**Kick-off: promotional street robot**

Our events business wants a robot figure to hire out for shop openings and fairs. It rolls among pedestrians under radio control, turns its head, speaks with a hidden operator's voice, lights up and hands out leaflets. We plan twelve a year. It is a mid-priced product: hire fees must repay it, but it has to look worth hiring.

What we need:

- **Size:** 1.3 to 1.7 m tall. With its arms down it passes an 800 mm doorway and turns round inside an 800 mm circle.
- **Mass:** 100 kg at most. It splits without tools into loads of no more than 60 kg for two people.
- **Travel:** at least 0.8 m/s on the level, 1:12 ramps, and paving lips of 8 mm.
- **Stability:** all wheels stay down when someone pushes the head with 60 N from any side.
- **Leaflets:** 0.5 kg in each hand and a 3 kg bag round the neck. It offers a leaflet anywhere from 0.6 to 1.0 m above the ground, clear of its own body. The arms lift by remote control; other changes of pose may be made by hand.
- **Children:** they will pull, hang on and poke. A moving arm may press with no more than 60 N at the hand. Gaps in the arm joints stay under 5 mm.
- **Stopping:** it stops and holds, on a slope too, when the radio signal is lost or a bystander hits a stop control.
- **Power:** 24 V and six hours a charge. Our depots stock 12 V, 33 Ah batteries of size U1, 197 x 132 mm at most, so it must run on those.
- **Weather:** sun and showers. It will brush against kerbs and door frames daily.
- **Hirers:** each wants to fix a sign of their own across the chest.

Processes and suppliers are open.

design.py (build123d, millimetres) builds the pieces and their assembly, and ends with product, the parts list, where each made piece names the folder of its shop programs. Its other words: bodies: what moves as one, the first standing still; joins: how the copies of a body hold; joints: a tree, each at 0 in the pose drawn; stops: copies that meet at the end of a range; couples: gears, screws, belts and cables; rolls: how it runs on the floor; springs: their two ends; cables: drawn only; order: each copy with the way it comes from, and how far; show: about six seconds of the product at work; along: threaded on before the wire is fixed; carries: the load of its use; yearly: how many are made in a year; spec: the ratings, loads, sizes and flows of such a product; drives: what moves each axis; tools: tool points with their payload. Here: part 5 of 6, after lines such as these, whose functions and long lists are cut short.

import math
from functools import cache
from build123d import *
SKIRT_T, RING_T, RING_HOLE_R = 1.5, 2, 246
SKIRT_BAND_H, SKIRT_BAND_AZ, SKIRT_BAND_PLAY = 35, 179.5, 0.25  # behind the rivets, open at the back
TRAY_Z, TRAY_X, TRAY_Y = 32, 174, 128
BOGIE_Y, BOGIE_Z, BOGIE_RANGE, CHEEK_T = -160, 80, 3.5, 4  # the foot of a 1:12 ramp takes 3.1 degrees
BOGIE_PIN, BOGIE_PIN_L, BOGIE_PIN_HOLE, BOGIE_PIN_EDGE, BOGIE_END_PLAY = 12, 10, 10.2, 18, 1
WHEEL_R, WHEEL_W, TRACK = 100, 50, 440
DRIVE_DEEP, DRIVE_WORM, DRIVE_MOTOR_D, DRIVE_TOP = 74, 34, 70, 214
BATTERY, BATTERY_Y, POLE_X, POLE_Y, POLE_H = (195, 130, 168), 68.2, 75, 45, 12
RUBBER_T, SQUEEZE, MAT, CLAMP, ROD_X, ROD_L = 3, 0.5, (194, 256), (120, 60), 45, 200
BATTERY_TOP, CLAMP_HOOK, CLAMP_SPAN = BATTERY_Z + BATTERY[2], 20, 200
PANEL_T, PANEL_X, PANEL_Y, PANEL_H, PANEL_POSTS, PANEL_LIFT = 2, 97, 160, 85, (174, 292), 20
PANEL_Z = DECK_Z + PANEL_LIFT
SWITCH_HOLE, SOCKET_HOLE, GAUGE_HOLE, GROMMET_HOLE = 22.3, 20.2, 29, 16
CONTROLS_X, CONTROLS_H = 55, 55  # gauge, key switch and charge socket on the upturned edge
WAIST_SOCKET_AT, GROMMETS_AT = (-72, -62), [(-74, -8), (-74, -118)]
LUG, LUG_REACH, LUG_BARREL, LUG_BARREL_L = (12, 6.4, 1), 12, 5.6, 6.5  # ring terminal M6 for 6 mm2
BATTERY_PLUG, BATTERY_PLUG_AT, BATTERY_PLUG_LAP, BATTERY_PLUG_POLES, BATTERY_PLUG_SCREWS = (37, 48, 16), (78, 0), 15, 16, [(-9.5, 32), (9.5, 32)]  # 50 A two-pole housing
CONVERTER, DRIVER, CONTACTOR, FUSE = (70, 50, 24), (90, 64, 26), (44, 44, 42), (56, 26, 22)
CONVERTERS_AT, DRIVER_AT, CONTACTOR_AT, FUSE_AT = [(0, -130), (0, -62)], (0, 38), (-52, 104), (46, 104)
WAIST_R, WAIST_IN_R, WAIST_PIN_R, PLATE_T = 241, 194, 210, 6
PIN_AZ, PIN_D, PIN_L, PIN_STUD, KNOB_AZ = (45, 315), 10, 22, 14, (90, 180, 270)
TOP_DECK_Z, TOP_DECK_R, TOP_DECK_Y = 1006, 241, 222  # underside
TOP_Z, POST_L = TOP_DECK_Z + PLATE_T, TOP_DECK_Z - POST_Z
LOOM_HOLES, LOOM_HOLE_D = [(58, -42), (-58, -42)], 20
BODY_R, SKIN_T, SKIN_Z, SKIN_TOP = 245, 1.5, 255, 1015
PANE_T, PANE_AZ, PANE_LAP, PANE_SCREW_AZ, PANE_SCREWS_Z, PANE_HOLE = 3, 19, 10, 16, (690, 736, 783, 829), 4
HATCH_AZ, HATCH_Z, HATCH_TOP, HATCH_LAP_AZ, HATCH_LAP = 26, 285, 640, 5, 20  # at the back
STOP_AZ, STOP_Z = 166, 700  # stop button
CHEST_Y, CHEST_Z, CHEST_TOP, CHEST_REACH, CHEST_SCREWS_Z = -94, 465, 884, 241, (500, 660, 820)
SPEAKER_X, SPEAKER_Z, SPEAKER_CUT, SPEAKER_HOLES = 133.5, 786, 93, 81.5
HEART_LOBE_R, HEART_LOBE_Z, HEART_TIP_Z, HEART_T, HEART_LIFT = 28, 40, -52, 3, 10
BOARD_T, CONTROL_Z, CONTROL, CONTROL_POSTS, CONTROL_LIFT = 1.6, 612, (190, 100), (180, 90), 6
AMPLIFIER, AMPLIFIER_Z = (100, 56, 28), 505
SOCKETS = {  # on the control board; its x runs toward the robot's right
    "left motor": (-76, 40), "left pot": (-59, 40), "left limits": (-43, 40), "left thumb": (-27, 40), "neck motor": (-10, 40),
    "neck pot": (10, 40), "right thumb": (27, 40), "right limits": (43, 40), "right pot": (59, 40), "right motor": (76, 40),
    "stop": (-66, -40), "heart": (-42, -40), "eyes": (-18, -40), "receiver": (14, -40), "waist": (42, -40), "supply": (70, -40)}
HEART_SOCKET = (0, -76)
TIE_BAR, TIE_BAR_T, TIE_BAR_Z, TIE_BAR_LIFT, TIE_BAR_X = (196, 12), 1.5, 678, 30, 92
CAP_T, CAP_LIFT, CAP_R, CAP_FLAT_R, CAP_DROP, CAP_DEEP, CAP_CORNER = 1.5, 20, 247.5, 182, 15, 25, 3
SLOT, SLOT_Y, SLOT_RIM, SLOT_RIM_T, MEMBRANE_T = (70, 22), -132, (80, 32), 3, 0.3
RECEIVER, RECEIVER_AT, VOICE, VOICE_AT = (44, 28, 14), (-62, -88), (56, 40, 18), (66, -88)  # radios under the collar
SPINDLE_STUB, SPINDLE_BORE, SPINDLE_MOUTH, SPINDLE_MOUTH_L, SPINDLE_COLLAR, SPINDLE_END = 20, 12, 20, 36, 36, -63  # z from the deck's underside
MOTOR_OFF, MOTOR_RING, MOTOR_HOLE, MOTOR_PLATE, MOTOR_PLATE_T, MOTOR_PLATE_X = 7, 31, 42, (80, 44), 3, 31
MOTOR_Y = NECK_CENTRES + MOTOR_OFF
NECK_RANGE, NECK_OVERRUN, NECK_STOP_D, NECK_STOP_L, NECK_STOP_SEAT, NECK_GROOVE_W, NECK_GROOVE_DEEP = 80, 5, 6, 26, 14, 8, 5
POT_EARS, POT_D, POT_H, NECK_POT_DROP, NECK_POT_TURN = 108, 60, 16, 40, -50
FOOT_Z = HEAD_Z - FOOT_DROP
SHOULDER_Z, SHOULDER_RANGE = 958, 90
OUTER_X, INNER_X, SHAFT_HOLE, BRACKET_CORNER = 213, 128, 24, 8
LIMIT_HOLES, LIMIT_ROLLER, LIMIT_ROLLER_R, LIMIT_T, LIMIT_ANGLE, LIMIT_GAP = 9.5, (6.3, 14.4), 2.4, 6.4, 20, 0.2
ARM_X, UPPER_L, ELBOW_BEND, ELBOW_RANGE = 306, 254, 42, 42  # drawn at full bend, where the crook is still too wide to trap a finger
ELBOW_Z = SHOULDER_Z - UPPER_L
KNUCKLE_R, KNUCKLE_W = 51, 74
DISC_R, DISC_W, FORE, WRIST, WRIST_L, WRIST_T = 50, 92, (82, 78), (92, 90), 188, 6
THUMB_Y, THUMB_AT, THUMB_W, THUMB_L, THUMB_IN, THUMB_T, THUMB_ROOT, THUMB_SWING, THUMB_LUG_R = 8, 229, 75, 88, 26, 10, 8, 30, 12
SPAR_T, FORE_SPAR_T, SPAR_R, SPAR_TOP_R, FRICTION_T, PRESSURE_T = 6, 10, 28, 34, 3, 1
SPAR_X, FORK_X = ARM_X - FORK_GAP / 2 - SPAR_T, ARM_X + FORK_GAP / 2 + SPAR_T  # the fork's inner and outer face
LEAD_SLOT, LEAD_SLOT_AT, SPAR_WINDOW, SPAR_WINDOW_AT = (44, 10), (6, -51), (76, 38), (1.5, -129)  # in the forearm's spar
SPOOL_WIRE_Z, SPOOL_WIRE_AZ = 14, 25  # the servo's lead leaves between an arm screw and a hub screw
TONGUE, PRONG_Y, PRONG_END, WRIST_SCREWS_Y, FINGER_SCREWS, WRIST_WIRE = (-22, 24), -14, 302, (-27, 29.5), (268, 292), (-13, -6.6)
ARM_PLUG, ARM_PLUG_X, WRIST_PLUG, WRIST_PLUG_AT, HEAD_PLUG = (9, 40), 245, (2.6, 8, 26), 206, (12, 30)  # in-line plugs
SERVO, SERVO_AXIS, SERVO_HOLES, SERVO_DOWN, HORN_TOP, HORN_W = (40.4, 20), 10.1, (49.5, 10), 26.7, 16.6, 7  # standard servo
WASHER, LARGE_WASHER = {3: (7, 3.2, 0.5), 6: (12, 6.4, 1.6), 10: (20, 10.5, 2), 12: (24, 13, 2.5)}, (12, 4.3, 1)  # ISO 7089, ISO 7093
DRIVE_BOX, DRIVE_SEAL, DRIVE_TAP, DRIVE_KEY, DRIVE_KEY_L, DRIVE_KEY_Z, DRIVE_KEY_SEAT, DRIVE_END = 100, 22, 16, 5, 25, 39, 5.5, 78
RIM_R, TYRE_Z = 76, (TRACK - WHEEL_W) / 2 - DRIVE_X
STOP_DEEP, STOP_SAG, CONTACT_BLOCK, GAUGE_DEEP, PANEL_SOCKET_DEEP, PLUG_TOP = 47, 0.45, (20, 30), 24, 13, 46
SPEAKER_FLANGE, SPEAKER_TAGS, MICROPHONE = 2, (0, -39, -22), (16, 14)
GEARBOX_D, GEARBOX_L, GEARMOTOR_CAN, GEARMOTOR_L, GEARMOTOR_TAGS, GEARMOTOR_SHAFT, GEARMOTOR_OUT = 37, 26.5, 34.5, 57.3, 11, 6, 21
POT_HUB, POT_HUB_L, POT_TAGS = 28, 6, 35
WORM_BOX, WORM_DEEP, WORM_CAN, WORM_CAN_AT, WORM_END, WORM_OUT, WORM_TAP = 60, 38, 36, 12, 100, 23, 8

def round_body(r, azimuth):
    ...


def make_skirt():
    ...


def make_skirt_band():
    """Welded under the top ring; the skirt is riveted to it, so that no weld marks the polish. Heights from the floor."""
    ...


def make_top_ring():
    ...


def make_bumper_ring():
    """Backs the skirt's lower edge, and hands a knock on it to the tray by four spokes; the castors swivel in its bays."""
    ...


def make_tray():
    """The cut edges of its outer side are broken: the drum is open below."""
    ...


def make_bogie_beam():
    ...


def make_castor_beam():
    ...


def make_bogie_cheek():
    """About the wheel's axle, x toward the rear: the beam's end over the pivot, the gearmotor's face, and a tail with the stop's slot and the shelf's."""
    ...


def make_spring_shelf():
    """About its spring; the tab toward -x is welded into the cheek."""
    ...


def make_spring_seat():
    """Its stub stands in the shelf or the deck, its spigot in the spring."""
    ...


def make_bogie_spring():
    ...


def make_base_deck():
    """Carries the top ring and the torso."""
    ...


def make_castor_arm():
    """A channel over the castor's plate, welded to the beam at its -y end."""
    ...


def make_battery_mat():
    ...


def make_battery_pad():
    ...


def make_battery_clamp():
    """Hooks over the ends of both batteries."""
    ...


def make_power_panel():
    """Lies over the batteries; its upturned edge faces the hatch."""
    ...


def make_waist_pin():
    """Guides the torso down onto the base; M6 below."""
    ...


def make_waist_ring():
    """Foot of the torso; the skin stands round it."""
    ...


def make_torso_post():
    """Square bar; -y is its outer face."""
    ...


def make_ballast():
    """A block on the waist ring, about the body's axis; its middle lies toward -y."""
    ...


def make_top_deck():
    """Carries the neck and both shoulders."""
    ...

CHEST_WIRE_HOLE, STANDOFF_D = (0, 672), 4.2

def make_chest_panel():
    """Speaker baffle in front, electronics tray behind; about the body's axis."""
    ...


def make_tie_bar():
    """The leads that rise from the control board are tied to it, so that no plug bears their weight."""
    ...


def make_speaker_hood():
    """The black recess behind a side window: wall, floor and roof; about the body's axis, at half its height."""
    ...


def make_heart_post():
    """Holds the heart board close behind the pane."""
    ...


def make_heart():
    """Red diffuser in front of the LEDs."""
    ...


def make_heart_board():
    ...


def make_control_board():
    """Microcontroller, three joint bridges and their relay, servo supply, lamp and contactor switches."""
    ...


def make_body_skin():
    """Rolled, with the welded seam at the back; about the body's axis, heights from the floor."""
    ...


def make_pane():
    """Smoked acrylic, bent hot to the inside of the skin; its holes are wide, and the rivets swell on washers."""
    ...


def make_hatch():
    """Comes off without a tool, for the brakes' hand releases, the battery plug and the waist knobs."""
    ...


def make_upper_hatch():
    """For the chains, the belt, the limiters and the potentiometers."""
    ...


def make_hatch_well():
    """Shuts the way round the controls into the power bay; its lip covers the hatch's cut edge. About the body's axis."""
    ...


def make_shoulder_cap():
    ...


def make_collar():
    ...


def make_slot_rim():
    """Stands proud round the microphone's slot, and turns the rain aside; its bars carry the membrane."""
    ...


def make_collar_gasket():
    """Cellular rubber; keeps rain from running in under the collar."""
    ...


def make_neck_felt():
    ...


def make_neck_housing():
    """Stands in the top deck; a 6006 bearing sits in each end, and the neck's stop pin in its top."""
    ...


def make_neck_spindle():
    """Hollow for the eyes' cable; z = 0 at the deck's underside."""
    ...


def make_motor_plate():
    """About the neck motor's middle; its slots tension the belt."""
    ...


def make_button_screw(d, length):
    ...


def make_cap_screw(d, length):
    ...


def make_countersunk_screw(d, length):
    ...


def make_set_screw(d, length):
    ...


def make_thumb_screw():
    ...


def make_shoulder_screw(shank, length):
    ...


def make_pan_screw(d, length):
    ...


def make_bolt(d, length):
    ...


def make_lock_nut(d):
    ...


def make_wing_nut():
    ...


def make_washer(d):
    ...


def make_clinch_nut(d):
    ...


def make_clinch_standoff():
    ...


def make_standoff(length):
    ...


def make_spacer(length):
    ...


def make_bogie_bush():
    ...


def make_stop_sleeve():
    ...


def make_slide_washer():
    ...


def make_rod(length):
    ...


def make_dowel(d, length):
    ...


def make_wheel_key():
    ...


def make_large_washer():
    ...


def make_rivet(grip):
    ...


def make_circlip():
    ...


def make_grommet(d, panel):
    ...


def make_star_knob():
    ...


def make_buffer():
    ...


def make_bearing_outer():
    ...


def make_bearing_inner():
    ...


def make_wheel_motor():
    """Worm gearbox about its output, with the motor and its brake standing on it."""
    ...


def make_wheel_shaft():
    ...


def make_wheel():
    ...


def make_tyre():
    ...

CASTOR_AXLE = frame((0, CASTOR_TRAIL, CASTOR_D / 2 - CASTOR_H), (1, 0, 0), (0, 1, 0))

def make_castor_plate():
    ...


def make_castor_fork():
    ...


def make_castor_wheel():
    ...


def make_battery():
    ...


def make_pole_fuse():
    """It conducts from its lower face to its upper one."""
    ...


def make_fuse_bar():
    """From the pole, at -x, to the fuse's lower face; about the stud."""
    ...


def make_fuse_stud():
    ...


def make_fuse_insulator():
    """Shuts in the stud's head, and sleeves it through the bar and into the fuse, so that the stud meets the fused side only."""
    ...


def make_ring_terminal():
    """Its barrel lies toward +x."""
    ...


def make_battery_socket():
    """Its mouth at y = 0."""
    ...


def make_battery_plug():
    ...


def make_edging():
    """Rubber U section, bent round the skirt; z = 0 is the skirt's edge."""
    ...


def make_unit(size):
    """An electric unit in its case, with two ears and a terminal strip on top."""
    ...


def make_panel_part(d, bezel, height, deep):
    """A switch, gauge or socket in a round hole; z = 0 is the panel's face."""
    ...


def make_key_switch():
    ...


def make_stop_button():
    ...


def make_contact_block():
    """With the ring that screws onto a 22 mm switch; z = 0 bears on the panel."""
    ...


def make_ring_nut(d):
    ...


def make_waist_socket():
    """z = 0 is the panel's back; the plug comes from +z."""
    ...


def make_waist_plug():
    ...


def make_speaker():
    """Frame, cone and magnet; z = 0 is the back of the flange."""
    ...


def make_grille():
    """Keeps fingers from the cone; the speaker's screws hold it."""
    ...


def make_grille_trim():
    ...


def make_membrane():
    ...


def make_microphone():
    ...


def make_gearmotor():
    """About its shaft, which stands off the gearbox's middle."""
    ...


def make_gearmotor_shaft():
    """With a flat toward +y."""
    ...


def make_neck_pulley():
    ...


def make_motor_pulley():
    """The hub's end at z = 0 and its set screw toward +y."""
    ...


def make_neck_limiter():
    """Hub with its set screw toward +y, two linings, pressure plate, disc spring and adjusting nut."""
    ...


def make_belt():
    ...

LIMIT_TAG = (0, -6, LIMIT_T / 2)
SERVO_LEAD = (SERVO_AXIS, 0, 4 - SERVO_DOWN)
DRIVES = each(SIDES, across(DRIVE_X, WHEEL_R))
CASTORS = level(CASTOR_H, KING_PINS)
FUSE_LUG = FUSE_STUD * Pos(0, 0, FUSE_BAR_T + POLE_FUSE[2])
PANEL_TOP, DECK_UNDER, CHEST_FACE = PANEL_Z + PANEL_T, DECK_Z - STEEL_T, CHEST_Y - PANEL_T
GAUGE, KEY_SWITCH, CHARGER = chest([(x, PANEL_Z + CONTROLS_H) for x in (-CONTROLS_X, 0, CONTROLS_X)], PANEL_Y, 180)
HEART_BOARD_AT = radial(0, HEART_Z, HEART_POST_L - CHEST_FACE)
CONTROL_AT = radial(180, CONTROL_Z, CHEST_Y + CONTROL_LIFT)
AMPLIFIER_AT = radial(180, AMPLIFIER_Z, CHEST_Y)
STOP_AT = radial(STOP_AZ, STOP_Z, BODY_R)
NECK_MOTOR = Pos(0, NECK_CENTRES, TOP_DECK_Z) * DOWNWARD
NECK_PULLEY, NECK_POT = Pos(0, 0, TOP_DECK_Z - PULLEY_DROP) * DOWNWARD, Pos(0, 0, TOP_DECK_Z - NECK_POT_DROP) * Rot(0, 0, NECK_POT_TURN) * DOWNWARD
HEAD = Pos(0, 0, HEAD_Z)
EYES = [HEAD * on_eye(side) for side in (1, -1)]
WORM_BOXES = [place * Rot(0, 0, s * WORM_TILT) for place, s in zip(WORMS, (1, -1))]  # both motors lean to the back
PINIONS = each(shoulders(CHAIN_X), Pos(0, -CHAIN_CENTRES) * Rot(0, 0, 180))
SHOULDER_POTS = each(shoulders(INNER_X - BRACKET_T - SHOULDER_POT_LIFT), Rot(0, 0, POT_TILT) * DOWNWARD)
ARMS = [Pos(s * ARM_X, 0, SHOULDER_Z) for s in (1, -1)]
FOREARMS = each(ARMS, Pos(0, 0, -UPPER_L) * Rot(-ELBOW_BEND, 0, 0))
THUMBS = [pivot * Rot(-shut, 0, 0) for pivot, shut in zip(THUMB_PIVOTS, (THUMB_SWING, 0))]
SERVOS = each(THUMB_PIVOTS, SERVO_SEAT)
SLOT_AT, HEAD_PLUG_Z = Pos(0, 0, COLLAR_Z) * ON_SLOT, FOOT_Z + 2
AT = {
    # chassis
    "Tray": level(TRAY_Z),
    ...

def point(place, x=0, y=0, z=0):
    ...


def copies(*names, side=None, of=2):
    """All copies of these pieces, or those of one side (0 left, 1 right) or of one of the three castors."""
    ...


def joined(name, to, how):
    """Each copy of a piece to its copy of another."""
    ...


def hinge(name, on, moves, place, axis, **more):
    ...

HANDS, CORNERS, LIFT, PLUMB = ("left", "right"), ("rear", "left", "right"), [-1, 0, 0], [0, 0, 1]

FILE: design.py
BODIES = {
    "chassis": [],
    "bogie": copies("Bogie beam", "Bogie cheek", "Bogie bush", "Spring shelf", "Lower spring seat", "Wheel motor", "Wheel motor bolt"),
    "head": copies("Neck spindle", "Neck bearing inner ring", "Neck circlip", "Neck limiter", "Neck pulley", "Neck pulley screw", "Neck pot rotor", "Neck pot set screw", "Head foot", "Head lock screw", "Head plug",
                   "Head ring", "Head stay", "Stay washer", "Head foot screw", "Face shell", "Back shell", "Shell screw", "Eye barrel", "Eye barrel screw", "Eye spacer", "Eye board", "Eye board screw",
                   "Eye lens", "Hoop post", "Hoop post screw", "Hoop", "Hoop stud", "Ear disc", "Crown washer", "Dome nut"),
    "neck pinion": copies("Neck motor shaft", "Motor pulley", "Motor pulley screw", "Tail pin", "Tail bearing inner ring")}
JOINTS = [
    hinge("bogie", "chassis", "bogie", Pos(0, BOGIE_Y, BOGIE_Z), [1, 0, 0], range=[-BOGIE_RANGE, BOGIE_RANGE], holds_by="load"),
    # On their limiters the neck can be forced about 5 degrees past each end of its range and the shoulders 60, where hardened pins stop them; the shoulders' limit switches stay open all that way.
    hinge("neck", "chassis", "head", HEAD, PLUMB, range=[-NECK_RANGE, NECK_RANGE]),
    hinge("neck motor", "chassis", "neck pinion", NECK_MOTOR, PLUMB)]
COUPLES = [{"follows": "neck motor", "drive": "neck", "between": ["Motor pulley-1", "Neck pulley-1"], "belt": "Neck belt-1"}]
MOTORS = [{"joint": "neck", "by": ["Neck motor-1", "Neck motor shaft-1"], "rated": 2, "peak": 2.1, "speed": 60}]  # the limiter slips at the gear motor's rated 0.7 N m

for k, corner in enumerate(CORNERS):
    BODIES |= {f"{corner} castor fork": [f"Castor fork-{k + 1}"], f"{corner} castor wheel": [f"Castor wheel-{k + 1}"]}
    JOINTS += [
        hinge(f"{corner} castor swivel", "chassis", f"{corner} castor fork", CASTORS[k], PLUMB),
        hinge(f"{corner} castor wheel", f"{corner} castor fork", f"{corner} castor wheel", CASTORS[k] * CASTOR_AXLE, [1, 0, 0])]

for k, hand in enumerate(HANDS):
    BODIES |= {
        f"{hand} wheel": copies("Wheel shaft", "Wheel key", "Wheel", "Tyre", "Wheel washer", "Wheel nut", side=k),
        f"{hand} pinion": copies("Shoulder motor shaft", "Pinion key", "Pinion", "Pinion set screw", side=k),
        f"{hand} upper arm": copies("Shoulder shaft", "Outer bearing ring", "Outer bearing set screw", "Inner bearing ring", "Inner bearing set screw", "Flange key", "Limiter key",
                                    "Shoulder flange", "Flange set screw", "Stop pin", "Torque limiter", "Limiter sprocket", "Limiter set screw", "Shoulder pot rotor",
                                    "Shoulder pot set screw", "Hub washer", "Shoulder hub", "Hub dowel", "Arm plug", "Upper spar", "Outer spar", "Fork ring", "Fork block", "Fork screw", "Fork nut",
                                    "Elbow stop pin", "Shoulder spool", "Cable bush", "Hub screw", "Arm screw", "Shoulder housing", "Housing screw", "Shoulder cover",
                                    "Cover screw", "Upper arm", "Spigot screw", "Pressure washer", "Disc spring", "Elbow screw", "Elbow nut", side=k),
        f"{hand} forearm": copies("Elbow bush", "Inner friction washer", "Outer friction washer", "Forearm spar", "Forearm", "Wrist screw", "Servo", "Servo screw", "Wrist plug",
                                  "Hand", "Finger pad", "Finger screw", side=k),
        f"{hand} thumb": copies("Servo horn", "Thumb", "Thumb pad", "Horn screw", "Thumb insert", "Thumb pivot", side=k)}
    JOINTS += [
        hinge(f"{hand} wheel", "bogie", f"{hand} wheel", DRIVES[k] * Pos(0, 0, TYRE_Z + WHEEL_W / 2), [1, 0, 0]),
        hinge(f"{hand} shoulder", "chassis", f"{hand} upper arm", ARMS[k], LIFT, range=[0, SHOULDER_RANGE]),
        hinge(f"{hand} shoulder motor", "chassis", f"{hand} pinion", PINIONS[k], LIFT),
        hinge(f"{hand} elbow", f"{hand} upper arm", f"{hand} forearm", FOREARMS[k], LIFT, range=[-ELBOW_BEND, ELBOW_RANGE - ELBOW_BEND],
              holds_by=copies("Inner friction washer", "Upper spar", side=k)),
        hinge(f"{hand} thumb", f"{hand} forearm", f"{hand} thumb", THUMBS[k], LIFT, range=[(k - 1) * THUMB_SWING, k * THUMB_SWING])]
    COUPLES += [{"follows": f"{hand} shoulder motor", "drive": f"{hand} shoulder", "between": copies("Pinion", "Limiter sprocket", side=k), "belt": f"Chain-{k + 1}"}]
    MOTORS += [
        {"joint": f"{hand} wheel", "by": copies("Wheel motor", "Wheel shaft", side=k), "rated": 12, "peak": 12, "speed": 570, "brake": True},  # the driver holds the motor to its rated current
        {"joint": f"{hand} shoulder", "by": copies("Shoulder motor", "Shoulder motor shaft", side=k), "rated": 11, "peak": 11, "speed": 30},  # the limiter slips at 3.7 of the worm's 5 N m
        {"joint": f"{hand} thumb", "by": copies("Servo", "Servo horn", side=k), "rated": 0.7, "peak": 2, "speed": 300}]

# Screws in tapped metal, set screws and the elbows' thin nuts are put in with medium threadlocker. The eye lenses are bedded in clear silicone.
JOINS = [
    ["Tray-1", "Base deck-1", "weld"], ["Front beam-1", "Tray-1", "weld"], ["Rear beam-1", "Tray-1", "weld"], ["Skirt band-1", "Top ring-1", "weld"],
    *joined("Bogie cheek", "Bogie beam", "weld"), *joined("Spring shelf", "Bogie cheek", "weld"),
    ["Castor arm-1", "Rear beam-1", "weld"], ["Castor arm-2", "Front beam-1", "weld"], ["Castor arm-3", "Front beam-1", "weld"],
    *joined("Rod nut", "Tray", "press"), *joined("Bumper nut", "Tray", "press"), *joined("Knob nut", "Base deck", "press"), *joined("Hatch nut", "Body skin", "press"), *joined("Sign nut", "Body skin", "press"),
    *joined("Control stand-off", "Chest panel", "press"), *joined("Outer plate nut", "Outer plate", "press"), *joined("Inner plate nut", "Inner plate", "press"),
    ["Neck bearing outer ring-1", "Neck housing-1", "press"], ["Neck bearing inner ring-2", "Neck spindle-1", "press"],
    ["Neck bearing outer ring-2", "Neck housing-1", "glue"], ["Neck bearing inner ring-1", "Neck spindle-1", "glue"],  # with retaining compound
    ["Tail pin-1", "Motor pulley-1", "glue"], ["Tail bearing inner ring-1", "Tail pin-1", "glue"], ["Tail bearing outer ring-1", "Motor bridge-1", "press"],
    *joined("Bogie bush", "Bogie cheek", "press"), *joined("Stop sleeve", "Stop screw", "press"),
    *joined("Neck stop pin", "Neck housing", "press"), *joined("Stop pin", "Shoulder flange", "press"), *joined("Hub dowel", "Shoulder hub", "press"),
    *joined("Elbow stop pin", "Upper spar", "press"), *joined("Cable bush", "Shoulder spool", "press"), *joined("Elbow bush", "Forearm spar", "press"), *joined("Thumb insert", "Thumb", "press"),
    *joined("Tray buffer", "Tray", "glue"), *joined("Clamp buffer", "Battery clamp", "glue"), *joined("Stay washer", "Head stay", "glue"), *joined("Skirt edging", "Skirt", "glue"),
    *joined("Hatch well", "Hatch", "glue"), *joined("Slot rim", "Collar", "glue"), *joined("Membrane", "Slot rim", "glue"),
    *joined("Collar gasket", "Shoulder cap", "glue"), *joined("Neck felt", "Collar", "glue"), *joined("Hub washer", "Shoulder hub", "glue"), *joined("Eye lens", "Eye barrel", "glue"),
    *joined("Inner friction washer", "Forearm spar", "glue"), *joined("Outer friction washer", "Forearm spar", "glue"), *joined("Wrist plug", "Forearm spar", "glue"),
    *joined("Finger pad", "Hand", "glue"), *joined("Thumb pad", "Thumb", "glue")]


# ---------------------------------------------------------------- cables
def lead(d, colour, *corners):
    """A cable from terminal to terminal, bent to 3.5 diameters at each corner; a body's name holds for the corners after it."""
    body, path = "chassis", []
    for corner in corners:
        if isinstance(corner, str):
            body = corner
        else:
            path.append((body, Vector(*corner)))
    ways = [(b - a).normalized() for (_, a), (_, b) in zip(path, path[1:])]
    marks = [(*path[0], ways[0])]
    for (body, corner), before, after in zip(path[1:], ways, ways[1:]):
        cut = 3.5 * d * math.tan(math.radians(before.get_angle(after)) / 2)
        marks += [(body, corner - before * cut, before), (body, corner + after * cut, after)]
    marks.append((*path[-1], ways[-1]))
    kept = [mark for mark, last in zip(marks, [None] + marks) if not last or (mark[1] - last[1]).length > 0.5]
    return {"d": d, "finish": f"{colour} plastic", "through": [[body, [round(v, 2) for v in at], [round(v, 3) for v in way]] for body, at, way in kept]}


def terminal(at, size, x, lane):
    """Up from a unit's terminal strip on the power panel to a lane over it."""
    return [(at[0] + x, at[1], PANEL_TOP + size[2]), (at[0] + x, at[1], PANEL_TOP + lane)]


def rear(place, deep, x=0, out=20):
    """Straight out of the back of a panel part."""
    return [point(place, x, 0, -deep), point(place, x, 0, -deep - out)]


def socket(name, out=26, dx=0):
    """Straight out of a plug on the control board."""
    x, y = SOCKETS[name]
    return [point(CONTROL_AT, x + dx, y, BOARD_T), point(CONTROL_AT, x + dx, y, BOARD_T + out)]


def rise(corners, z):
    return corners + [(*corners[-1][:2], z)]


def back(corners):
    return corners[::-1]


def under_panel(k, dx, dy, lane, z):
    """Down through a grommet, and up into the waist socket."""
    (gx, gy), (wx, wy) = GROMMETS_AT[k], WAIST_SOCKET_AT
    pin = (wx + dx, wy + math.copysign(2.5, gy - wy) - dy)
    return [(gx + dx, gy + dy, PANEL_TOP + lane), (gx + dx, gy + dy, z), (*pin, z), (*pin, PANEL_Z - PANEL_SOCKET_DEEP)]

def battery_contact(side, end, to):
    """Straight out of one pole of the battery connector."""
    x, z = BATTERY_PLUG_AT[0] + side * BATTERY_PLUG_POLES / 2, PANEL_TOP + BATTERY_PLUG[2] / 2
    return [(x, BATTERY_PLUG_AT[1] + end, z), (x, to, z)]


def to_battery(side, x, y, z):
    """From the plug over the panel's edge and down beside the batteries, with slack to lift the panel."""
    corners = battery_contact(side, BATTERY_PLUG_LAP - BATTERY_PLUG[1], y)
    return corners + [(x, *corners[-1][1:]), (x, y, z)]


def from_waist(dx, dy, z):
    x, y = WAIST_SOCKET_AT
    return [(x + dx, y + dy, PANEL_Z + PLUG_TOP), (x + dx, y + dy, z)]


def down_loom(k, dx, dy, top, low=900):
    x, y = LOOM_HOLES[k]
    return [(x + dx, y + dy, top), (x + dx, y + dy, low)]


def amplifier(x, out):
    return [point(AMPLIFIER_AT, x, 0, AMPLIFIER[2]), point(AMPLIFIER_AT, x, 0, AMPLIFIER[2] + out)]


PAIR = (("red", -1.25), ("black", 1.25))  # two single cores, at the pitch of their plug


def limb_leads(k):
    """Motor, potentiometer, limit switches, servo, speaker, eye and wheel motor of one side."""
    s, hand, forearm = (1, -1)[k], HANDS[k], FOREARMS[k]
    front, other = AT["Limit switch"][2 * k + 1 - k], AT["Limit switch"][2 * k + k]
    can, speaker = WORM_BOXES[k] * Pos(WORM_CAN_AT, -WORM_END, -WORM_DEEP / 2), AT["Speaker"][k]
    past_bush, slot_y = point(AT["Cable bush"][k], z=25), LEAD_SLOT_AT[0]
    spool_x, past_screw, wrist_pin = s * (FORK_X + SPOOL_WIRE_Z), s * (KNUCKLE_W / 2 - 4), (-(FORE_SPAR_T + WRIST_PLUG[0]) / 2, WRIST_WIRE[1])
    servo_end, motor_top = point(SERVOS[k], *SERVO_LEAD), point(DRIVES[k], DRIVE_WORM, DRIVE_TOP, -DRIVE_DEEP / 2)
    return [
        lead(10, "black", *terminal(DRIVER_AT, DRIVER, s * 36, 110), "bogie", (*motor_top[:2], PANEL_TOP + 110), motor_top),
        lead(4, "black", *rise(socket(f"{hand} motor"), 715), (*point(can, y=-30)[:2], 715), point(can, y=-30), point(can)),
        lead(3, "grey", *rise(socket(f"{hand} pot"), 850), point(SHOULDER_POTS[k], 0, POT_TAGS + 24, POT_H / 2), point(SHOULDER_POTS[k], 0, POT_TAGS, POT_H / 2)),
        lead(3, "grey", *rise(socket(f"{hand} limits", 38), 740), (s * (OUTER_X + LIMIT_T / 2), -24, 740),
             point(front, -8, LIMIT_TAG[1] - 14, LIMIT_TAG[2]), point(front, -8, *LIMIT_TAG[1:])),
        lead(2, "grey", point(front, 8, *LIMIT_TAG[1:]), *[point(switch, 8, LIMIT_TAG[1] - 24, LIMIT_TAG[2]) for switch in (front, other)], point(other, 8, *LIMIT_TAG[1:])),
        lead(4, "red", *rise(socket(f"{hand} thumb"), 850), (s * 42, 0, 900), (s * 42, 0, SHOULDER_Z), f"{hand} upper arm", (s * ARM_PLUG_X, 0, SHOULDER_Z)),
        lead(2, "red", f"{hand} upper arm", (s * (ARM_PLUG_X + ARM_PLUG[1]), 0, SHOULDER_Z), (spool_x, 0, SHOULDER_Z), past_bush, (*past_bush[:2], SHOULDER_Z - 140),
             (s * ARM_X + past_screw, 0, ELBOW_Z + 50), (s * ARM_X + past_screw, 0, ELBOW_Z),
             f"{hand} forearm", point(forearm, past_screw, slot_y, -32), point(forearm, 0, slot_y, -32), point(forearm, 0, slot_y, -56), point(forearm, WRIST_WIRE[0], slot_y, -72),
             point(forearm, *WRIST_WIRE, -150), point(forearm, *WRIST_WIRE, -WRIST_L - 2), point(forearm, *wrist_pin, 6 - WRIST_PLUG_AT), point(forearm, *wrist_pin, -WRIST_PLUG_AT)),
        lead(2, "red", f"{hand} forearm", point(forearm, *wrist_pin, -WRIST_PLUG_AT - WRIST_PLUG[2]), point(forearm, *wrist_pin, -THUMB_AT - SERVO_AXIS - 8),
             point(SERVOS[k], SERVO_AXIS + 8, *SERVO_LEAD[1:]), servo_end),
        lead(3, "grey", *amplifier(-s * 40, 20), (s * SPEAKER_X, -46, AMPLIFIER_Z + 50), point(speaker, 0, SPEAKER_TAGS[1] - 30, SPEAKER_TAGS[2] + 1), point(speaker, 0, SPEAKER_TAGS[1], SPEAKER_TAGS[2] + 1)),
        *[lead(2, colour, "head", (s * 2.2, pin, HEAD_PLUG_Z + HEAD_PLUG[1]), (s * 2.2, pin, FOOT_Z + 60), point(EYES[k], pin, z=120), point(AT["Eye board"][k], pin)) for colour, pin in PAIR]]


RADIO_Z = TOP_Z + 12.5
LINK = (-POLE_X, BATTERY_Y + POLE_Y - POLE_H / 2, BATTERY_TOP + POLE_H / 2)
FUSED_END, PLUG_IN_Y = point(FUSE_LUG, LUG_REACH + LUG_BARREL_L, 0, LUG_BARREL / 2), 70
MOTOR_TAG = point(NECK_MOTOR, GEARMOTOR_TAGS + 0.5, -MOTOR_OFF, -GEARMOTOR_L - 3)
CABLES = [
    lead(5, "black", LINK, *[(LINK[0], s * y, LINK[2] + up) for s, y, up in ((1, 85, 0), (1, 50, 10), (-1, 50, 10), (-1, 85, 0))], (LINK[0], -LINK[1], LINK[2])),
    lead(5, "red", *to_battery(-1, 132, -75, FUSED_END[2]), (POLE_X, -75, FUSED_END[2]), FUSED_END),
    lead(5, "black", *to_battery(1, 122, -55, LINK[2]), (122, -BATTERY_Y - POLE_Y, LINK[2]), (POLE_X + POLE_H / 2, -BATTERY_Y - POLE_Y, LINK[2])),
    lead(5, "black", *rise(battery_contact(1, BATTERY_PLUG[1], PLUG_IN_Y), PANEL_TOP + 70), *back(terminal(DRIVER_AT, DRIVER, 12, 70))),
    lead(5, "red", *rise(battery_contact(-1, BATTERY_PLUG[1], PLUG_IN_Y - 4), PANEL_TOP + 44), *back(terminal(FUSE_AT, FUSE, 20, 44))),
    lead(5, "red", *terminal(FUSE_AT, FUSE, -20, 80), *back(terminal(CONTACTOR_AT, CONTACTOR, 14, 80))),
    lead(5, "red", *terminal(CONTACTOR_AT, CONTACTOR, -14, 70), *back(terminal(DRIVER_AT, DRIVER, -12, 70))),
    lead(4, "red", *rear(CHARGER, 20, 0, 36), terminal(FUSE_AT, FUSE, 9, 0)[0]),
    lead(3, "black", *rear(CHARGER, 20, -5, 62), *back(terminal(DRIVER_AT, DRIVER, 5.5, CONTROLS_H - PANEL_T))),
    lead(2, "black", *rear(GAUGE, GAUGE_DEEP, 7, 14), (-80, 122, PANEL_Z + CONTROLS_H), (-80, 72, PANEL_Z + CONTROLS_H), *back(terminal(DRIVER_AT, DRIVER, -22, CONTROLS_H - PANEL_T))),
    lead(3, "red", terminal(FUSE_AT, FUSE, -8, 0)[0], (FUSE_AT[0] - 8, FUSE_AT[1], PANEL_TOP + 40), (FUSE_AT[0] - 8, 70, PANEL_TOP + 53), *back(rear(KEY_SWITCH, STOP_DEEP, -6, 43))),
    lead(4, "red", *rear(KEY_SWITCH, STOP_DEEP, 0, PANEL_Y - STOP_DEEP - CONVERTERS_AT[1][1]), terminal(CONVERTERS_AT[1], CONVERTER, 0, 0)[0]),
    lead(3, "black", *terminal(DRIVER_AT, DRIVER, 20, 40), *back(terminal(CONVERTERS_AT[1], CONVERTER, 10, 40))),
    lead(5, "black", *terminal(CONVERTERS_AT[1], CONVERTER, -12, 42), *back(terminal(CONVERTERS_AT[0], CONVERTER, -12, 42))),
    lead(2, "red", *rear(GAUGE, GAUGE_DEEP, 0, 10), (-20, 126, PANEL_TOP + 53), (-20, 100, PANEL_TOP + 53), *back(rear(KEY_SWITCH, STOP_DEEP, 5, 13))),
    lead(3, "orange", *terminal(CONVERTERS_AT[1], CONVERTER, -28, 42), *under_panel(1, -2, 2, 42, 248)),
    lead(3, "black", *terminal(CONVERTERS_AT[1], CONVERTER, -22, 42), *under_panel(1, 2, 2, 42, 248)),
    lead(4, "orange", *terminal(CONVERTERS_AT[0], CONVERTER, -24, 40), *under_panel(1, 0, -2.5, 40, 240)),
    lead(3, "grey", *terminal(DRIVER_AT, DRIVER, -27, 42), *under_panel(0, 2, -1, 42, 246)),
    lead(3, "grey", *terminal(CONTACTOR_AT, CONTACTOR, 0, 74), *under_panel(0, -2, -1, 74, 246)),
    lead(7, "orange", *from_waist(-3, -1, 440), (-70, -40, 520), *back(socket("supply", 46))),
    lead(4, "grey", *from_waist(3.5, -2, 440), (-42, -34, 520), *back(socket("waist", 52))),
    lead(4, "orange", *from_waist(2, 3.5, 400), (-14, -40, 460), *back(amplifier(14, 26))),
    lead(8, "yellow", *socket("stop", 150), *back(rear(STOP_AT, STOP_DEEP, 0, 40))),
    lead(4, "grey", *socket("eyes", 50), (0, 0, 660), (0, 0, TOP_DECK_Z + SPINDLE_END - 20), "head", (0, 0, HEAD_PLUG_Z)),
    lead(3, "red", *socket("heart", 14), (0, CHEST_Y + 22, CONTROL_Z), (0, CHEST_Y + 22, CHEST_WIRE_HOLE[1]), (0, -130, CHEST_WIRE_HOLE[1]),
         point(HEART_BOARD_AT, *HEART_SOCKET, -36), point(HEART_BOARD_AT, *HEART_SOCKET)),
    lead(3, "black", *rise(socket("neck motor"), 850), *back(down_loom(0, -3, 4, TOP_Z + 20)), (LOOM_HOLES[0][0] - 3, 40, TOP_Z + 20), (38, MOTOR_Y, TOP_Z + 20), (38, *MOTOR_TAG[1:]), MOTOR_TAG),
    lead(3, "grey", *rise(socket("neck pot"), 900), point(NECK_POT, 0, POT_TAGS + 25, POT_H / 2), point(NECK_POT, 0, POT_TAGS, POT_H / 2)),
    lead(3, "grey", *rise(socket("receiver", 44), 840), *back(down_loom(1, 0, 0, RADIO_Z)), (LOOM_HOLES[1][0], RECEIVER_AT[1] + 6, RADIO_Z)),
    lead(4, "grey", *amplifier(-14, 36), (32, -30, 840), *back(down_loom(0, 3, 0, RADIO_Z)), (LOOM_HOLES[0][0] + 3, VOICE_AT[1] + 6, RADIO_Z)),
    *[lead(2, colour, (MICROPHONE[0] / 2, SLOT_Y, RADIO_Z + pin), (VOICE_AT[0] - 20, SLOT_Y, RADIO_Z + pin), (VOICE_AT[0] - 20, VOICE_AT[1] - 6, RADIO_Z + pin)) for colour, pin in PAIR],
    *limb_leads(0), *limb_leads(1)]


# ---------------------------------------------------------------- order of assembly
def fit(*names, side=None, of=2, way=(0, 0, 1), travel=30):
    """Steps that bring in these pieces, each copy from this way in its own frame; copies that come the same way share a step."""
    steps = {}
    for copy in copies(names[0], side=side, of=of):
        k = int(copy.rsplit("-", 1)[1])
        direction = Vector(point(AT[names[0]][k - 1], *way)) - Vector(point(AT[names[0]][k - 1]))
        steps.setdefault(tuple(round(v, 3) + 0.0 for v in direction), []).extend(f"{name}-{k}" for name in names)
    return [{"put": put, "from": list(direction), "travel": travel} for direction, put in steps.items()]


def one_by_one(*names, side=None):
    return [step for name in names for step in fit(name, side=side)]


def start(*names, side=None):
    return [{"put": copies(*names, side=side)}]


def built(name, steps, way, travel):
    """Built aside, then brought in whole."""
    return [{"group": name, "steps": steps}, {"put": [f"@{name}"], "from": list(way), "travel": travel}]


BELOW, ABOVE = (0, 0, -1), (0, 0, 1)


def castor(k):
    return [*fit("Castor plate", "Castor fork", "Castor wheel", side=k, of=3, way=BELOW), *fit("Castor screw", side=k, of=3), *fit("Castor nut", side=k, of=3)]


def base_side(k):
    """The spring is put in while the bogie hangs on its pivot; the stop screw then keeps it loaded."""
    s, stop = (1, -1)[k], [*start("Stop screw", side=k), *fit("Stop sleeve", side=k, way=BELOW)]
    pivot_nut, stop_nut = copies("Bogie nut")[k::2]
    return [*fit("Bogie screw", side=k), {"put": [pivot_nut], "path": [[-s * 25, 0, 0], [0, -100, 0]]},
            *fit("Lower spring seat", side=k, travel=15), *fit("Upper spring seat", side=k, travel=15), *fit("Bogie spring", side=k, way=(s, 0, 0), travel=100),
            {"put": copies("Slide washer", side=k), "from": [0, 1, 0], "travel": 100}, *built(f"{HANDS[k]} stop", stop, (s, 0, 0), 30),
            {"put": [stop_nut], "path": [[-s * TRAY_X / 2, 0, 0], [0, 0, 160]]},
            {"put": copies("Wheel motor", "Wheel shaft", side=k), "path": [[-s * (DRIVE_END + 7), 0, 0], [0, 0, 230]]},
            *fit("Wheel motor bolt", side=k), *fit("Wheel key", side=k, way=(0, 1, 0), travel=10), *fit("Wheel", "Tyre", side=k, travel=70), *one_by_one("Wheel washer", "Wheel nut", side=k)]


def shoulder_unit(k):
    """The motor hangs loose on its lowest screw until the chain is on and taut."""
    s, screws = (1, -1)[k], copies("Shoulder motor screw", side=k)
    lowest = screws.pop(2 * k)
    shaft = [*start("Shoulder shaft", side=k), *fit("Flange key", side=k, way=(0, 1, 0), travel=10), *fit("Shoulder flange", side=k, way=BELOW, travel=190), *one_by_one("Flange set screw", side=k),
             *fit("Stop pin", side=k, way=BELOW)]
    inner = [*start("Inner plate", side=k), *fit("Inner plate nut", side=k, travel=6), *fit("Inner bearing", "Inner bearing ring", side=k, travel=40),
             *one_by_one("Inner bearing bolt", "Inner bearing washer", "Inner bearing nut", "Shoulder pot stand-off", side=k), *fit("Shoulder motor", "Shoulder motor shaft", side=k, way=BELOW),
             {"put": [lowest], "from": [s, 0, 0], "travel": 30}, *fit("Pinion key", side=k, way=(0, 1, 0), travel=10), *one_by_one("Pinion", "Pinion set screw", side=k)]
    steps = [*start("Outer plate", side=k), *fit("Outer plate nut", side=k, travel=6), *fit("Outer bearing", "Outer bearing ring", side=k, travel=40),
             *one_by_one("Outer bearing bolt", "Outer bearing washer", "Outer bearing nut", side=k), {"put": copies("Limit switch", side=k), "from": [s, 0, 0], "travel": 30}, *fit("Limit switch screw", side=k),
             *built(f"{HANDS[k]} shaft", shaft, (s, 0, 0), 190),
             *fit("Outer bearing set screw", side=k), *fit("Limiter key", side=k, way=(0, 1, 0), travel=10), *fit("Torque limiter", "Limiter sprocket", side=k, way=BELOW, travel=120),
             *fit("Limiter set screw", side=k), *built(f"{HANDS[k]} motor plate", inner, (-s, 0, 0), 100), *fit("Inner bearing set screw", side=k),
             {"put": copies("Chain", side=k), "in_place": "opened"}, {"put": screws, "from": [s, 0, 0], "travel": 130},
             *fit("Shoulder pot", "Shoulder pot rotor", side=k), *one_by_one("Shoulder pot screw", "Shoulder pot set screw", side=k)]
    return built(f"{HANDS[k]} shoulder unit", steps, BELOW, 30)


def arm(k):
    """Built and screwed together on the bench; it goes onto the robot whole, by its pilot and its dowel."""
    s, hand = (1, -1)[k], HANDS[k]
    out, inward = (s, 0, 0), (-s, 0, 0)
    under = Vector(point(THUMBS[k], y=1)) - Vector(point(THUMBS[k]))
    fork = [*start("Shoulder spool", side=k), *fit("Cable bush", side=k), *fit("Outer spar", side=k, way=(0, 0, -s), travel=40), *fit("Fork ring", side=k, way=BELOW, travel=40), *fit("Fork screw", side=k, travel=50),
            *fit("Fork block", side=k, way=inward, travel=40), *fit("Upper spar", side=k, way=(0, 0, -s), travel=40), *fit("Fork nut", side=k)]
    hub = [*start("Shoulder hub", side=k), *fit("Hub washer", side=k, way=BELOW), *fit("Hub dowel", side=k, way=BELOW)]
    spar = [*start("Forearm spar", side=k), *fit("Elbow bush", side=k), *fit("Inner friction washer", side=k, way=BELOW), *fit("Outer friction washer", side=k)]
    pivot = [*start("Elbow screw", side=k), *[{"put": [copy], "from": inward, "travel": 50} for copy in back(copies("Disc spring", side=k))], *fit("Pressure washer", side=k, way=BELOW, travel=50)]
    thumb = [*start("Thumb", side=k), *fit("Thumb insert", side=k, travel=10), *fit("Thumb pad", side=k, travel=10)]
    steps = [*start("Shoulder housing", side=k), *built(f"{hand} fork", fork, BELOW, 150), *fit("Housing screw", side=k), *built(f"{hand} hub", hub, inward, 40), *fit("Hub screw", side=k, travel=90),
             *fit("Upper arm", side=k, way=BELOW, travel=220), *fit("Spigot screw", side=k),
             *built(f"{hand} forearm spar", spar, BELOW, 110), *built(f"{hand} elbow pivot", pivot, out, 70), *fit("Elbow nut", side=k, travel=40), *fit("Elbow stop pin", side=k, way=(0, 0, s), travel=70),
             *fit("Forearm", side=k, way=BELOW, travel=360), *fit("Wrist screw", side=k), *fit("Servo", "Servo horn", side=k, way=(0, 1, 0)), *fit("Servo screw", side=k),
             *fit("Wrist plug", side=k, way=(-1, 0, 0), travel=10), *fit("Hand", side=k, way=BELOW, travel=130), *fit("Finger screw", side=k), *fit("Finger pad", side=k, travel=10),
             *built(f"{hand} thumb", thumb, under, 60), *one_by_one("Horn screw", "Thumb pivot", side=k), *fit("Arm plug", side=k, way=BELOW, travel=60)]
    return [*built(f"{hand} arm", steps, out, 60), *fit("Arm screw", side=k, travel=140), *one_by_one("Shoulder cover", "Cover screw", side=k)]


BOGIE = [*start("Bogie beam"), *fit("Bogie cheek", side=0), *fit("Bogie cheek", side=1, way=BELOW), *fit("Spring shelf", way=(1, 0, 0)), *fit("Bogie bush")]
DRUM = [*start("Top ring"), *fit("Skirt band", way=BELOW), *fit("Skirt", way=BELOW, travel=50), *fit("Skirt rivet"), *fit("Skirt edging", way=BELOW)]
POWER = [*start("Power panel"), *one_by_one("Converter", "Wheel driver", "Contactor", "Fuse holder", "Unit screw", "Panel grommet", "Battery socket", "Battery socket screw"),
         *fit("Waist socket", way=BELOW), *fit("Waist socket nut"),
         *one_by_one("Battery gauge", "Gauge nut", "Key switch", "Key switch contacts", "Charge socket", "Charge socket nut")]
SPINDLE = [*start("Neck spindle"), *fit("Neck bearing outer ring", "Neck bearing inner ring", side=1, way=BELOW, travel=140)]
NECK = [*start("Neck housing"), *fit("Neck stop pin"), *fit("Neck bearing outer ring", "Neck bearing inner ring", side=0, way=BELOW),
        *built("spindle", SPINDLE, ABOVE, 150), *fit("Neck circlip", way=BELOW, travel=70)]
NECK_DRIVE = [*start("Motor plate"), *one_by_one("Bridge post", "Bridge post screw"), *fit("Neck motor", "Neck motor shaft", way=BELOW),
              *one_by_one("Neck motor screw", "Motor pulley", "Motor pulley screw", "Tail pin")]
TAIL = [*start("Motor bridge"), *fit("Tail bearing outer ring", "Tail bearing inner ring")]
DECK = [*start("Top deck"), *fit("Deck grommet"), *built("neck", NECK, ABOVE, 70), *fit("Neck housing screw"), *fit("Neck limiter", "Neck pulley", travel=70), *fit("Neck pulley screw"), *built("neck drive", NECK_DRIVE, BELOW, 80),
        {"put": ["Neck belt-1"], "in_place": "wound"},  # endless: slipped over the pulleys while the motor plate is loose
        *built("bridge", TAIL, BELOW, 40), *one_by_one("Bridge screw", "Motor plate screw", "Neck pot stand-off"), *fit("Neck pot", "Neck pot rotor"), *one_by_one("Neck pot screw", "Neck pot set screw"),
        *shoulder_unit(0), *shoulder_unit(1), *one_by_one("Plate screw", "Receiver", "Voice radio", "Radio screw", "Microphone", "Cap stand-off")]
HEART_LAMP = [*start("Heart board"), *one_by_one("Heart spacer", "Heart spacer screw", "Heart", "Heart screw")]
CHEST = [*start("Chest panel"), *fit("Control stand-off", way=BELOW), *fit("Chest grommet"), *fit("Speaker", travel=50), *fit("Speaker grille", "Grille trim"), *fit("Speaker screw"), *fit("Speaker hood", way=(0, -1, 0)),
         *one_by_one("Hood screw", "Heart post", "Heart post screw"), *built("heart lamp", HEART_LAMP, (0, -1, 0), 30),
         *one_by_one("Heart board screw", "Control board", "Control screw", "Tie bar stand-off", "Tie bar nut", "Tie bar", "Tie bar screw", "Amplifier", "Amplifier screw")]
TORSO = [*start("Waist ring"), *one_by_one("Torso post", "Post foot screw", "Ballast", "Ballast screw"), *built("chest", CHEST, (0, -1, 0), 60), *fit("Chest screw"), *built("deck", DECK, ABOVE, 260), *fit("Post head screw")]
SKIN = [*start("Body skin"), *one_by_one("Hatch nut", "Sign nut"), *fit("Pane", way=(0, 1, 0)), *one_by_one("Pane washer", "Pane rivet")]
COLLAR = [*start("Collar"), *one_by_one("Slot rim", "Membrane")]
HATCH = [*start("Hatch"), *fit("Hatch well", way=(0, -1, 0))]
CROWN = [*start("Head foot"), *fit("Head ring"), *fit("Head foot screw", side=0), *one_by_one("Hoop post", "Hoop post screw")]
FACE = [*start("Face shell"), *one_by_one("Eye barrel", "Eye barrel screw", "Eye spacer", "Eye board", "Eye board screw", "Eye lens")]
ORDER = [
    *start("Tray"), *fit("Front beam", way=(-1, 0, 0)), *fit("Rear beam", way=(1, 0, 0)), *fit("Castor arm", way=(0, 1, 0)), *fit("Base deck"),
    *one_by_one("Rod nut", "Bumper nut", "Knob nut", "Waist pin", "Pin nut", "Panel stand-off", "Panel stand-off nut"), *castor(0), *castor(1), *castor(2),
    *built("bogie frame", BOGIE, (0, -1, 0), 450), *base_side(0), *base_side(1), *fit("Bumper ring", way=BELOW, travel=40), *fit("Bumper screw"),
    *fit("Battery mat", travel=230), *fit("Tray buffer", way=BELOW, travel=10), *fit("Battery", travel=230), *fit("Battery rod", travel=230), *fit("Battery pad", travel=60),
    *built("clamp", [*start("Battery clamp"), *fit("Clamp buffer", way=BELOW, travel=10)], ABOVE, 80), *fit("Wing nut"),
    *fit("Pole fuse bar", "Pole fuse insulator", "Pole fuse stud"), *one_by_one("Pole fuse screw", "Pole fuse", "Pole fuse lug", "Pole fuse nut", "Pole screw"),
    *built("power", POWER, ABOVE, 60), *fit("Panel screw"), *fit("Battery plug", way=(0, -1, 0), travel=20), *built("drum", DRUM, ABOVE, 360), *fit("Ring screw"),
    *built("torso", TORSO, ABOVE, 120), *[{"put": [copy], "path": [[0, 0, 20], [*round_body(120, az), 0]]} for copy, az in zip(copies("Waist knob"), KNOB_AZ)], *fit("Waist plug"),
    *built("skin", SKIN, ABOVE, 880), *one_by_one("Skin screw", "Sign washer", "Sign screw", "Stop button"),
    {"put": ["Stop button contacts-1"], "path": [[*round_body(-20, STOP_AZ), 0], [0, 0, HATCH_TOP - STOP_Z - 60], [0, 150, 0]]},
    *fit("Shoulder cap", way=BELOW, travel=120), *fit("Cap screw"), *fit("Collar gasket", travel=90), *built("collar", COLLAR, ABOVE, 90), *fit("Collar screw"), *fit("Neck felt", travel=50),
    *fit("Head plug", travel=50), *built("crown", CROWN, ABOVE, 50), *fit("Head lock screw"), *fit("Head stay"), *fit("Head foot screw", side=1), *fit("Stay washer", travel=5),
    *built("face", FACE, (0, -1, 0), 110), *fit("Back shell", way=(0, -1, 0), travel=110), *fit("Shell screw", travel=12),
    *fit("Hoop", way=(0, 1, 0), travel=220), *one_by_one("Hoop stud", "Ear disc", "Crown washer", "Dome nut"), *arm(0), *arm(1),
    *fit("Upper hatch", way=(0, 1, 0)), *fit("Upper hatch screw"), *built("hatch", HATCH, (0, 1, 0), 100), *fit("Hatch screw")]

if __name__ == "__main__":
    assembly = Compound(children=[
        *[place * make_tray() for place in AT["Tray"]],  # Tray
        *[place * make_castor_beam() for place in AT["Front beam"]],  # Front beam
        *[place * make_castor_beam() for place in AT["Rear beam"]],  # Rear beam
        *[place * make_base_deck() for place in AT["Base deck"]],  # Base deck
        *[place * make_skirt() for place in AT["Skirt"]],  # Skirt
        *[place * make_skirt_band() for place in AT["Skirt band"]],  # Skirt band
        *[place * make_rivet(SKIRT_T + SKIRT_BAND_PLAY + RING_T) for place in AT["Skirt rivet"]],  # Skirt rivet
        *[place * make_edging() for place in AT["Skirt edging"]],  # Skirt edging
        *[place * make_bumper_ring() for place in AT["Bumper ring"]],  # Bumper ring
        *[place * make_countersunk_screw(6, 16) for place in AT["Bumper screw"]],  # Bumper screw
        *[place * make_clinch_nut(6) for place in AT["Bumper nut"]],  # Bumper nut
        *[place * make_top_ring() for place in AT["Top ring"]],  # Top ring
        *[place * make_button_screw(3, 6) for place in AT["Ring screw"]],  # Ring screw
        *[place * make_waist_pin() for place in AT["Waist pin"]],  # Waist pin
        *[place * make_lock_nut(6) for place in AT["Pin nut"]],  # Pin nut
        *[place * make_clinch_nut(6) for place in AT["Knob nut"]],  # Knob nut
        *[place * make_bogie_beam() for place in AT["Bogie beam"]],  # Bogie beam
        *[place * make_bogie_cheek() for place in AT["Bogie cheek"]],  # Bogie cheek
        *[place * make_bogie_bush() for place in AT["Bogie bush"]],  # Bogie bush
        *[place * make_shoulder_screw(BOGIE_PIN, BOGIE_PIN_L) for place in AT["Bogie screw"]],  # Bogie screw
        *[place * make_shoulder_screw(BOGIE_PIN, BOGIE_PIN_L) for place in AT["Stop screw"]],  # Stop screw
        *[place * make_stop_sleeve() for place in AT["Stop sleeve"]],  # Stop sleeve
        *[place * make_slide_washer() for place in AT["Slide washer"]],  # Slide washer
        *[place * make_spring_shelf() for place in AT["Spring shelf"]],  # Spring shelf
        *[place * make_spring_seat() for place in AT["Lower spring seat"]],  # Lower spring seat
        *[place * make_spring_seat() for place in AT["Upper spring seat"]],  # Upper spring seat
        *[place * make_bogie_spring() for place in AT["Bogie spring"]],  # Bogie spring
        *[place * make_lock_nut(10) for place in AT["Bogie nut"]],  # Bogie nut
        *[place * make_wheel_motor() for place in AT["Wheel motor"]],  # Wheel motor
        *[place * make_wheel_shaft() for place in AT["Wheel shaft"]],  # Wheel shaft
        *[place * make_bolt(8, 16) for place in AT["Wheel motor bolt"]],  # Wheel motor bolt
        *[place * make_wheel_key() for place in AT["Wheel key"]],  # Wheel key
        *[place * make_wheel() for place in AT["Wheel"]],  # Wheel
        *[place * make_tyre() for place in AT["Tyre"]],  # Tyre
        *[place * make_washer(12) for place in AT["Wheel washer"]],  # Wheel washer
        *[place * make_lock_nut(12) for place in AT["Wheel nut"]],  # Wheel nut
        *[place * make_castor_arm() for place in AT["Castor arm"]],  # Castor arm
        *[place * make_castor_plate() for place in AT["Castor plate"]],  # Castor plate
        *[place * make_castor_fork() for place in AT["Castor fork"]],  # Castor fork
        *[place * make_castor_wheel() for place in AT["Castor wheel"]],  # Castor wheel
        *[place * make_button_screw(8, 16) for place in AT["Castor screw"]],  # Castor screw
        *[place * make_lock_nut(8) for place in AT["Castor nut"]],  # Castor nut
        *[place * make_battery_mat() for place in AT["Battery mat"]],  # Battery mat
        *[place * make_battery() for place in AT["Battery"]],  # Battery
        *[place * make_fuse_bar() for place in AT["Pole fuse bar"]],  # Pole fuse bar
        *[place * make_fuse_insulator() for place in AT["Pole fuse insulator"]],  # Pole fuse insulator
        *[place * make_fuse_stud() for place in AT["Pole fuse stud"]],  # Pole fuse stud
        *[place * make_button_screw(6, 10) for place in AT["Pole fuse screw"]],  # Pole fuse screw
        *[place * make_pole_fuse() for place in AT["Pole fuse"]],  # Pole fuse
        *[place * make_ring_terminal() for place in AT["Pole fuse lug"]],  # Pole fuse lug
        *[place * make_lock_nut(6) for place in AT["Pole fuse nut"]],  # Pole fuse nut
        *[place * make_button_screw(6, 8) for place in AT["Pole screw"]],  # Pole screw
        *[place * make_buffer() for place in AT["Tray buffer"]],  # Tray buffer
        *[place * make_buffer() for place in AT["Clamp buffer"]],  # Clamp buffer
        *[place * make_battery_pad() for place in AT["Battery pad"]],  # Battery pad
        *[place * make_battery_clamp() for place in AT["Battery clamp"]],  # Battery clamp
        *[place * make_clinch_nut(6) for place in AT["Rod nut"]],  # Rod nut
        *[place * make_rod(ROD_L) for place in AT["Battery rod"]],  # Battery rod
        *[place * make_wing_nut() for place in AT["Wing nut"]],  # Wing nut
        *[place * make_standoff(PANEL_LIFT) for place in AT["Panel stand-off"]],  # Panel stand-off
        *[place * make_lock_nut(4) for place in AT["Panel stand-off nut"]],  # Panel stand-off nut
        *[place * make_power_panel() for place in AT["Power panel"]],  # Power panel
        *[place * make_button_screw(4, 8) for place in AT["Panel screw"]],  # Panel screw
        *[place * make_unit(CONVERTER) for place in AT["Converter"]],  # Converter
        *[place * make_unit(DRIVER) for place in AT["Wheel driver"]],  # Wheel driver
        *[place * make_unit(CONTACTOR) for place in AT["Contactor"]],  # Contactor
        *[place * make_unit(FUSE) for place in AT["Fuse holder"]],  # Fuse holder
        *[place * make_pan_screw(4.2, 9.5) for place in AT["Unit screw"]],  # Unit screw
        *[place * make_grommet(GROMMET_HOLE, PANEL_T) for place in AT["Panel grommet"]],  # Panel grommet
        *[place * make_battery_socket() for place in AT["Battery socket"]],  # Battery socket
        *[place * make_pan_screw(2.9, 22) for place in AT["Battery socket screw"]],  # Battery socket screw
        *[place * make_battery_plug() for place in AT["Battery plug"]],  # Battery plug
        *[place * make_panel_part(GAUGE_HOLE - 0.5, 37, 5, GAUGE_DEEP) for place in AT["Battery gauge"]],  # Battery gauge
        *[place * make_ring_nut(GAUGE_HOLE - 0.5) for place in AT["Gauge nut"]],  # Gauge nut
        *[place * make_key_switch() for place in AT["Key switch"]],  # Key switch
        *[place * make_contact_block() for place in AT["Key switch contacts"]],  # Key switch contacts
        *[place * make_panel_part(20, 26, 4, 20) for place in AT["Charge socket"]],  # Charge socket
        *[place * make_ring_nut(20) for place in AT["Charge socket nut"]],  # Charge socket nut
        *[place * make_waist_socket() for place in AT["Waist socket"]],  # Waist socket
        *[place * make_ring_nut(20) for place in AT["Waist socket nut"]],  # Waist socket nut
        *[place * make_waist_plug() for place in AT["Waist plug"]],  # Waist plug
        *[place * make_waist_ring() for place in AT["Waist ring"]],  # Waist ring
        *[place * make_star_knob() for place in AT["Waist knob"]],  # Waist knob
        *[place * make_torso_post() for place in AT["Torso post"]],  # Torso post
        *[place * make_countersunk_screw(6, 20) for place in AT["Post foot screw"]],  # Post foot screw
        *[place * make_ballast() for place in AT["Ballast"]],  # Ballast
        *[place * make_countersunk_screw(6, 20) for place in AT["Ballast screw"]],  # Ballast screw
        *[place * make_button_screw(6, 20) for place in AT["Post head screw"]],  # Post head screw
        *[place * make_top_deck() for place in AT["Top deck"]],  # Top deck
        *[place * make_chest_panel() for place in AT["Chest panel"]],  # Chest panel
        *[place * make_button_screw(4, 16) for place in AT["Chest screw"]],  # Chest screw
        *[place * make_grommet(LOOM_HOLE_D, PLATE_T) for place in AT["Deck grommet"]],  # Deck grommet
        *[place * make_grommet(GROMMET_HOLE, PANEL_T) for place in AT["Chest grommet"]],  # Chest grommet
        *[place * make_speaker() for place in AT["Speaker"]],  # Speaker
        *[place * make_grille() for place in AT["Speaker grille"]],  # Speaker grille
        *[place * make_grille_trim() for place in AT["Grille trim"]],  # Grille trim
        *[place * make_pan_screw(4.2, 13) for place in AT["Speaker screw"]],  # Speaker screw
        *[place * make_speaker_hood() for place in AT["Speaker hood"]],  # Speaker hood
        *[place * make_pan_screw(4.2, 9.5) for place in AT["Hood screw"]],  # Hood screw
        *[place * make_heart_post() for place in AT["Heart post"]],  # Heart post
        *[place * make_button_screw(4, 8) for place in AT["Heart post screw"]],  # Heart post screw
        *[place * make_heart_board() for place in AT["Heart board"]],  # Heart board
        *[place * make_button_screw(4, 8) for place in AT["Heart board screw"]],  # Heart board screw
        *[place * make_spacer(HEART_LIFT) for place in AT["Heart spacer"]],  # Heart spacer
        *[place * make_button_screw(3, 6) for place in AT["Heart spacer screw"]],  # Heart spacer screw

        *[place * make_heart() for place in AT["Heart"]],  # Heart
        *[place * make_button_screw(3, 8) for place in AT["Heart screw"]],  # Heart screw
        *[place * make_clinch_standoff() for place in AT["Control stand-off"]],  # Control stand-off
        *[place * make_control_board() for place in AT["Control board"]],  # Control board
        *[place * make_button_screw(3, 6) for place in AT["Control screw"]],  # Control screw
        *[place * make_standoff(TIE_BAR_LIFT) for place in AT["Tie bar stand-off"]],  # Tie bar stand-off
        *[place * make_lock_nut(4) for place in AT["Tie bar nut"]],  # Tie bar nut
        *[place * make_tie_bar() for place in AT["Tie bar"]],  # Tie bar
        *[place * make_button_screw(4, 8) for place in AT["Tie bar screw"]],  # Tie bar screw
        *[place * make_unit(AMPLIFIER) for place in AT["Amplifier"]],  # Amplifier
        *[place * make_pan_screw(4.2, 9.5) for place in AT["Amplifier screw"]],  # Amplifier screw
        *[place * make_unit(RECEIVER) for place in AT["Receiver"]],  # Receiver
        *[place * make_unit(VOICE) for place in AT["Voice radio"]],  # Voice radio
        *[place * make_button_screw(4, 8) for place in AT["Radio screw"]],  # Radio screw
        *[place * make_microphone() for place in AT["Microphone"]],  # Microphone
        *[place * make_body_skin() for place in AT["Body skin"]],  # Body skin
        *[place * make_button_screw(5, 16) for place in AT["Skin screw"]],  # Skin screw
        *[place * make_pane() for place in AT["Pane"]],  # Pane
        *[place * make_rivet(SKIN_T + PANE_T + WASHER[3][2]) for place in AT["Pane rivet"]],  # Pane rivet
        *[place * make_washer(3) for place in AT["Pane washer"]],  # Pane washer
        *[place * make_hatch() for place in AT["Hatch"]],  # Hatch
        *[place * make_hatch_well() for place in AT["Hatch well"]],  # Hatch well
        *[place * make_clinch_nut(4) for place in AT["Hatch nut"]],  # Hatch nut
        *[place * make_thumb_screw() for place in AT["Hatch screw"]],  # Hatch screw
        *[place * make_upper_hatch() for place in AT["Upper hatch"]],  # Upper hatch
        *[place * make_button_screw(4, 8) for place in AT["Upper hatch screw"]],  # Upper hatch screw
        *[place * make_clinch_nut(4) for place in AT["Sign nut"]],  # Sign nut
        *[place * make_large_washer() for place in AT["Sign washer"]],  # Sign washer
        *[place * make_button_screw(4, 8) for place in AT["Sign screw"]],  # Sign screw
        *[place * make_stop_button() for place in AT["Stop button"]],  # Stop button
        *[place * make_contact_block() for place in AT["Stop button contacts"]],  # Stop button contacts
        *[place * make_standoff(CAP_LIFT) for place in AT["Cap stand-off"]],  # Cap stand-off
        *[place * make_shoulder_cap() for place in AT["Shoulder cap"]],  # Shoulder cap
        *[place * make_button_screw(4, 8) for place in AT["Cap screw"]],  # Cap screw
        *[place * make_collar_gasket() for place in AT["Collar gasket"]],  # Collar gasket
        *[place * make_collar() for place in AT["Collar"]],  # Collar
        *[place * make_slot_rim() for place in AT["Slot rim"]],  # Slot rim
        *[place * make_membrane() for place in AT["Membrane"]],  # Membrane
        *[place * make_button_screw(4, 10) for place in AT["Collar screw"]],  # Collar screw
        *[place * make_neck_felt() for place in AT["Neck felt"]],  # Neck felt
        *[place * make_neck_housing() for place in AT["Neck housing"]],  # Neck housing
        *[place * make_cap_screw(4, 12) for place in AT["Neck housing screw"]],  # Neck housing screw
        *[place * make_bearing_outer() for place in AT["Neck bearing outer ring"]],  # Neck bearing outer ring
        *[place * make_bearing_inner() for place in AT["Neck bearing inner ring"]],  # Neck bearing inner ring
        *[place * make_neck_spindle() for place in AT["Neck spindle"]],  # Neck spindle
        *[place * make_circlip() for place in AT["Neck circlip"]],  # Neck circlip
        *[place * make_neck_limiter() for place in AT["Neck limiter"]],  # Neck limiter
        *[place * make_neck_pulley() for place in AT["Neck pulley"]],  # Neck pulley
        *[place * make_set_screw(5, 12) for place in AT["Neck pulley screw"]],  # Neck pulley screw
        *[place * make_dowel(NECK_STOP_D, NECK_STOP_L) for place in AT["Neck stop pin"]],  # Neck stop pin
        *[place * make_belt() for place in AT["Neck belt"]],  # Neck belt
        *[place * make_gearmotor() for place in AT["Neck motor"]],  # Neck motor
        *[place * make_gearmotor_shaft() for place in AT["Neck motor shaft"]],  # Neck motor shaft
        *[place * make_motor_pulley() for place in AT["Motor pulley"]],  # Motor pulley
        *[place * make_set_screw(3, 4) for place in AT["Motor pulley screw"]],  # Motor pulley screw
        *[place * make_motor_plate() for place in AT["Motor plate"]],  # Motor plate
        *[place * make_button_screw(3, 6) for place in AT["Neck motor screw"]],  # Neck motor screw
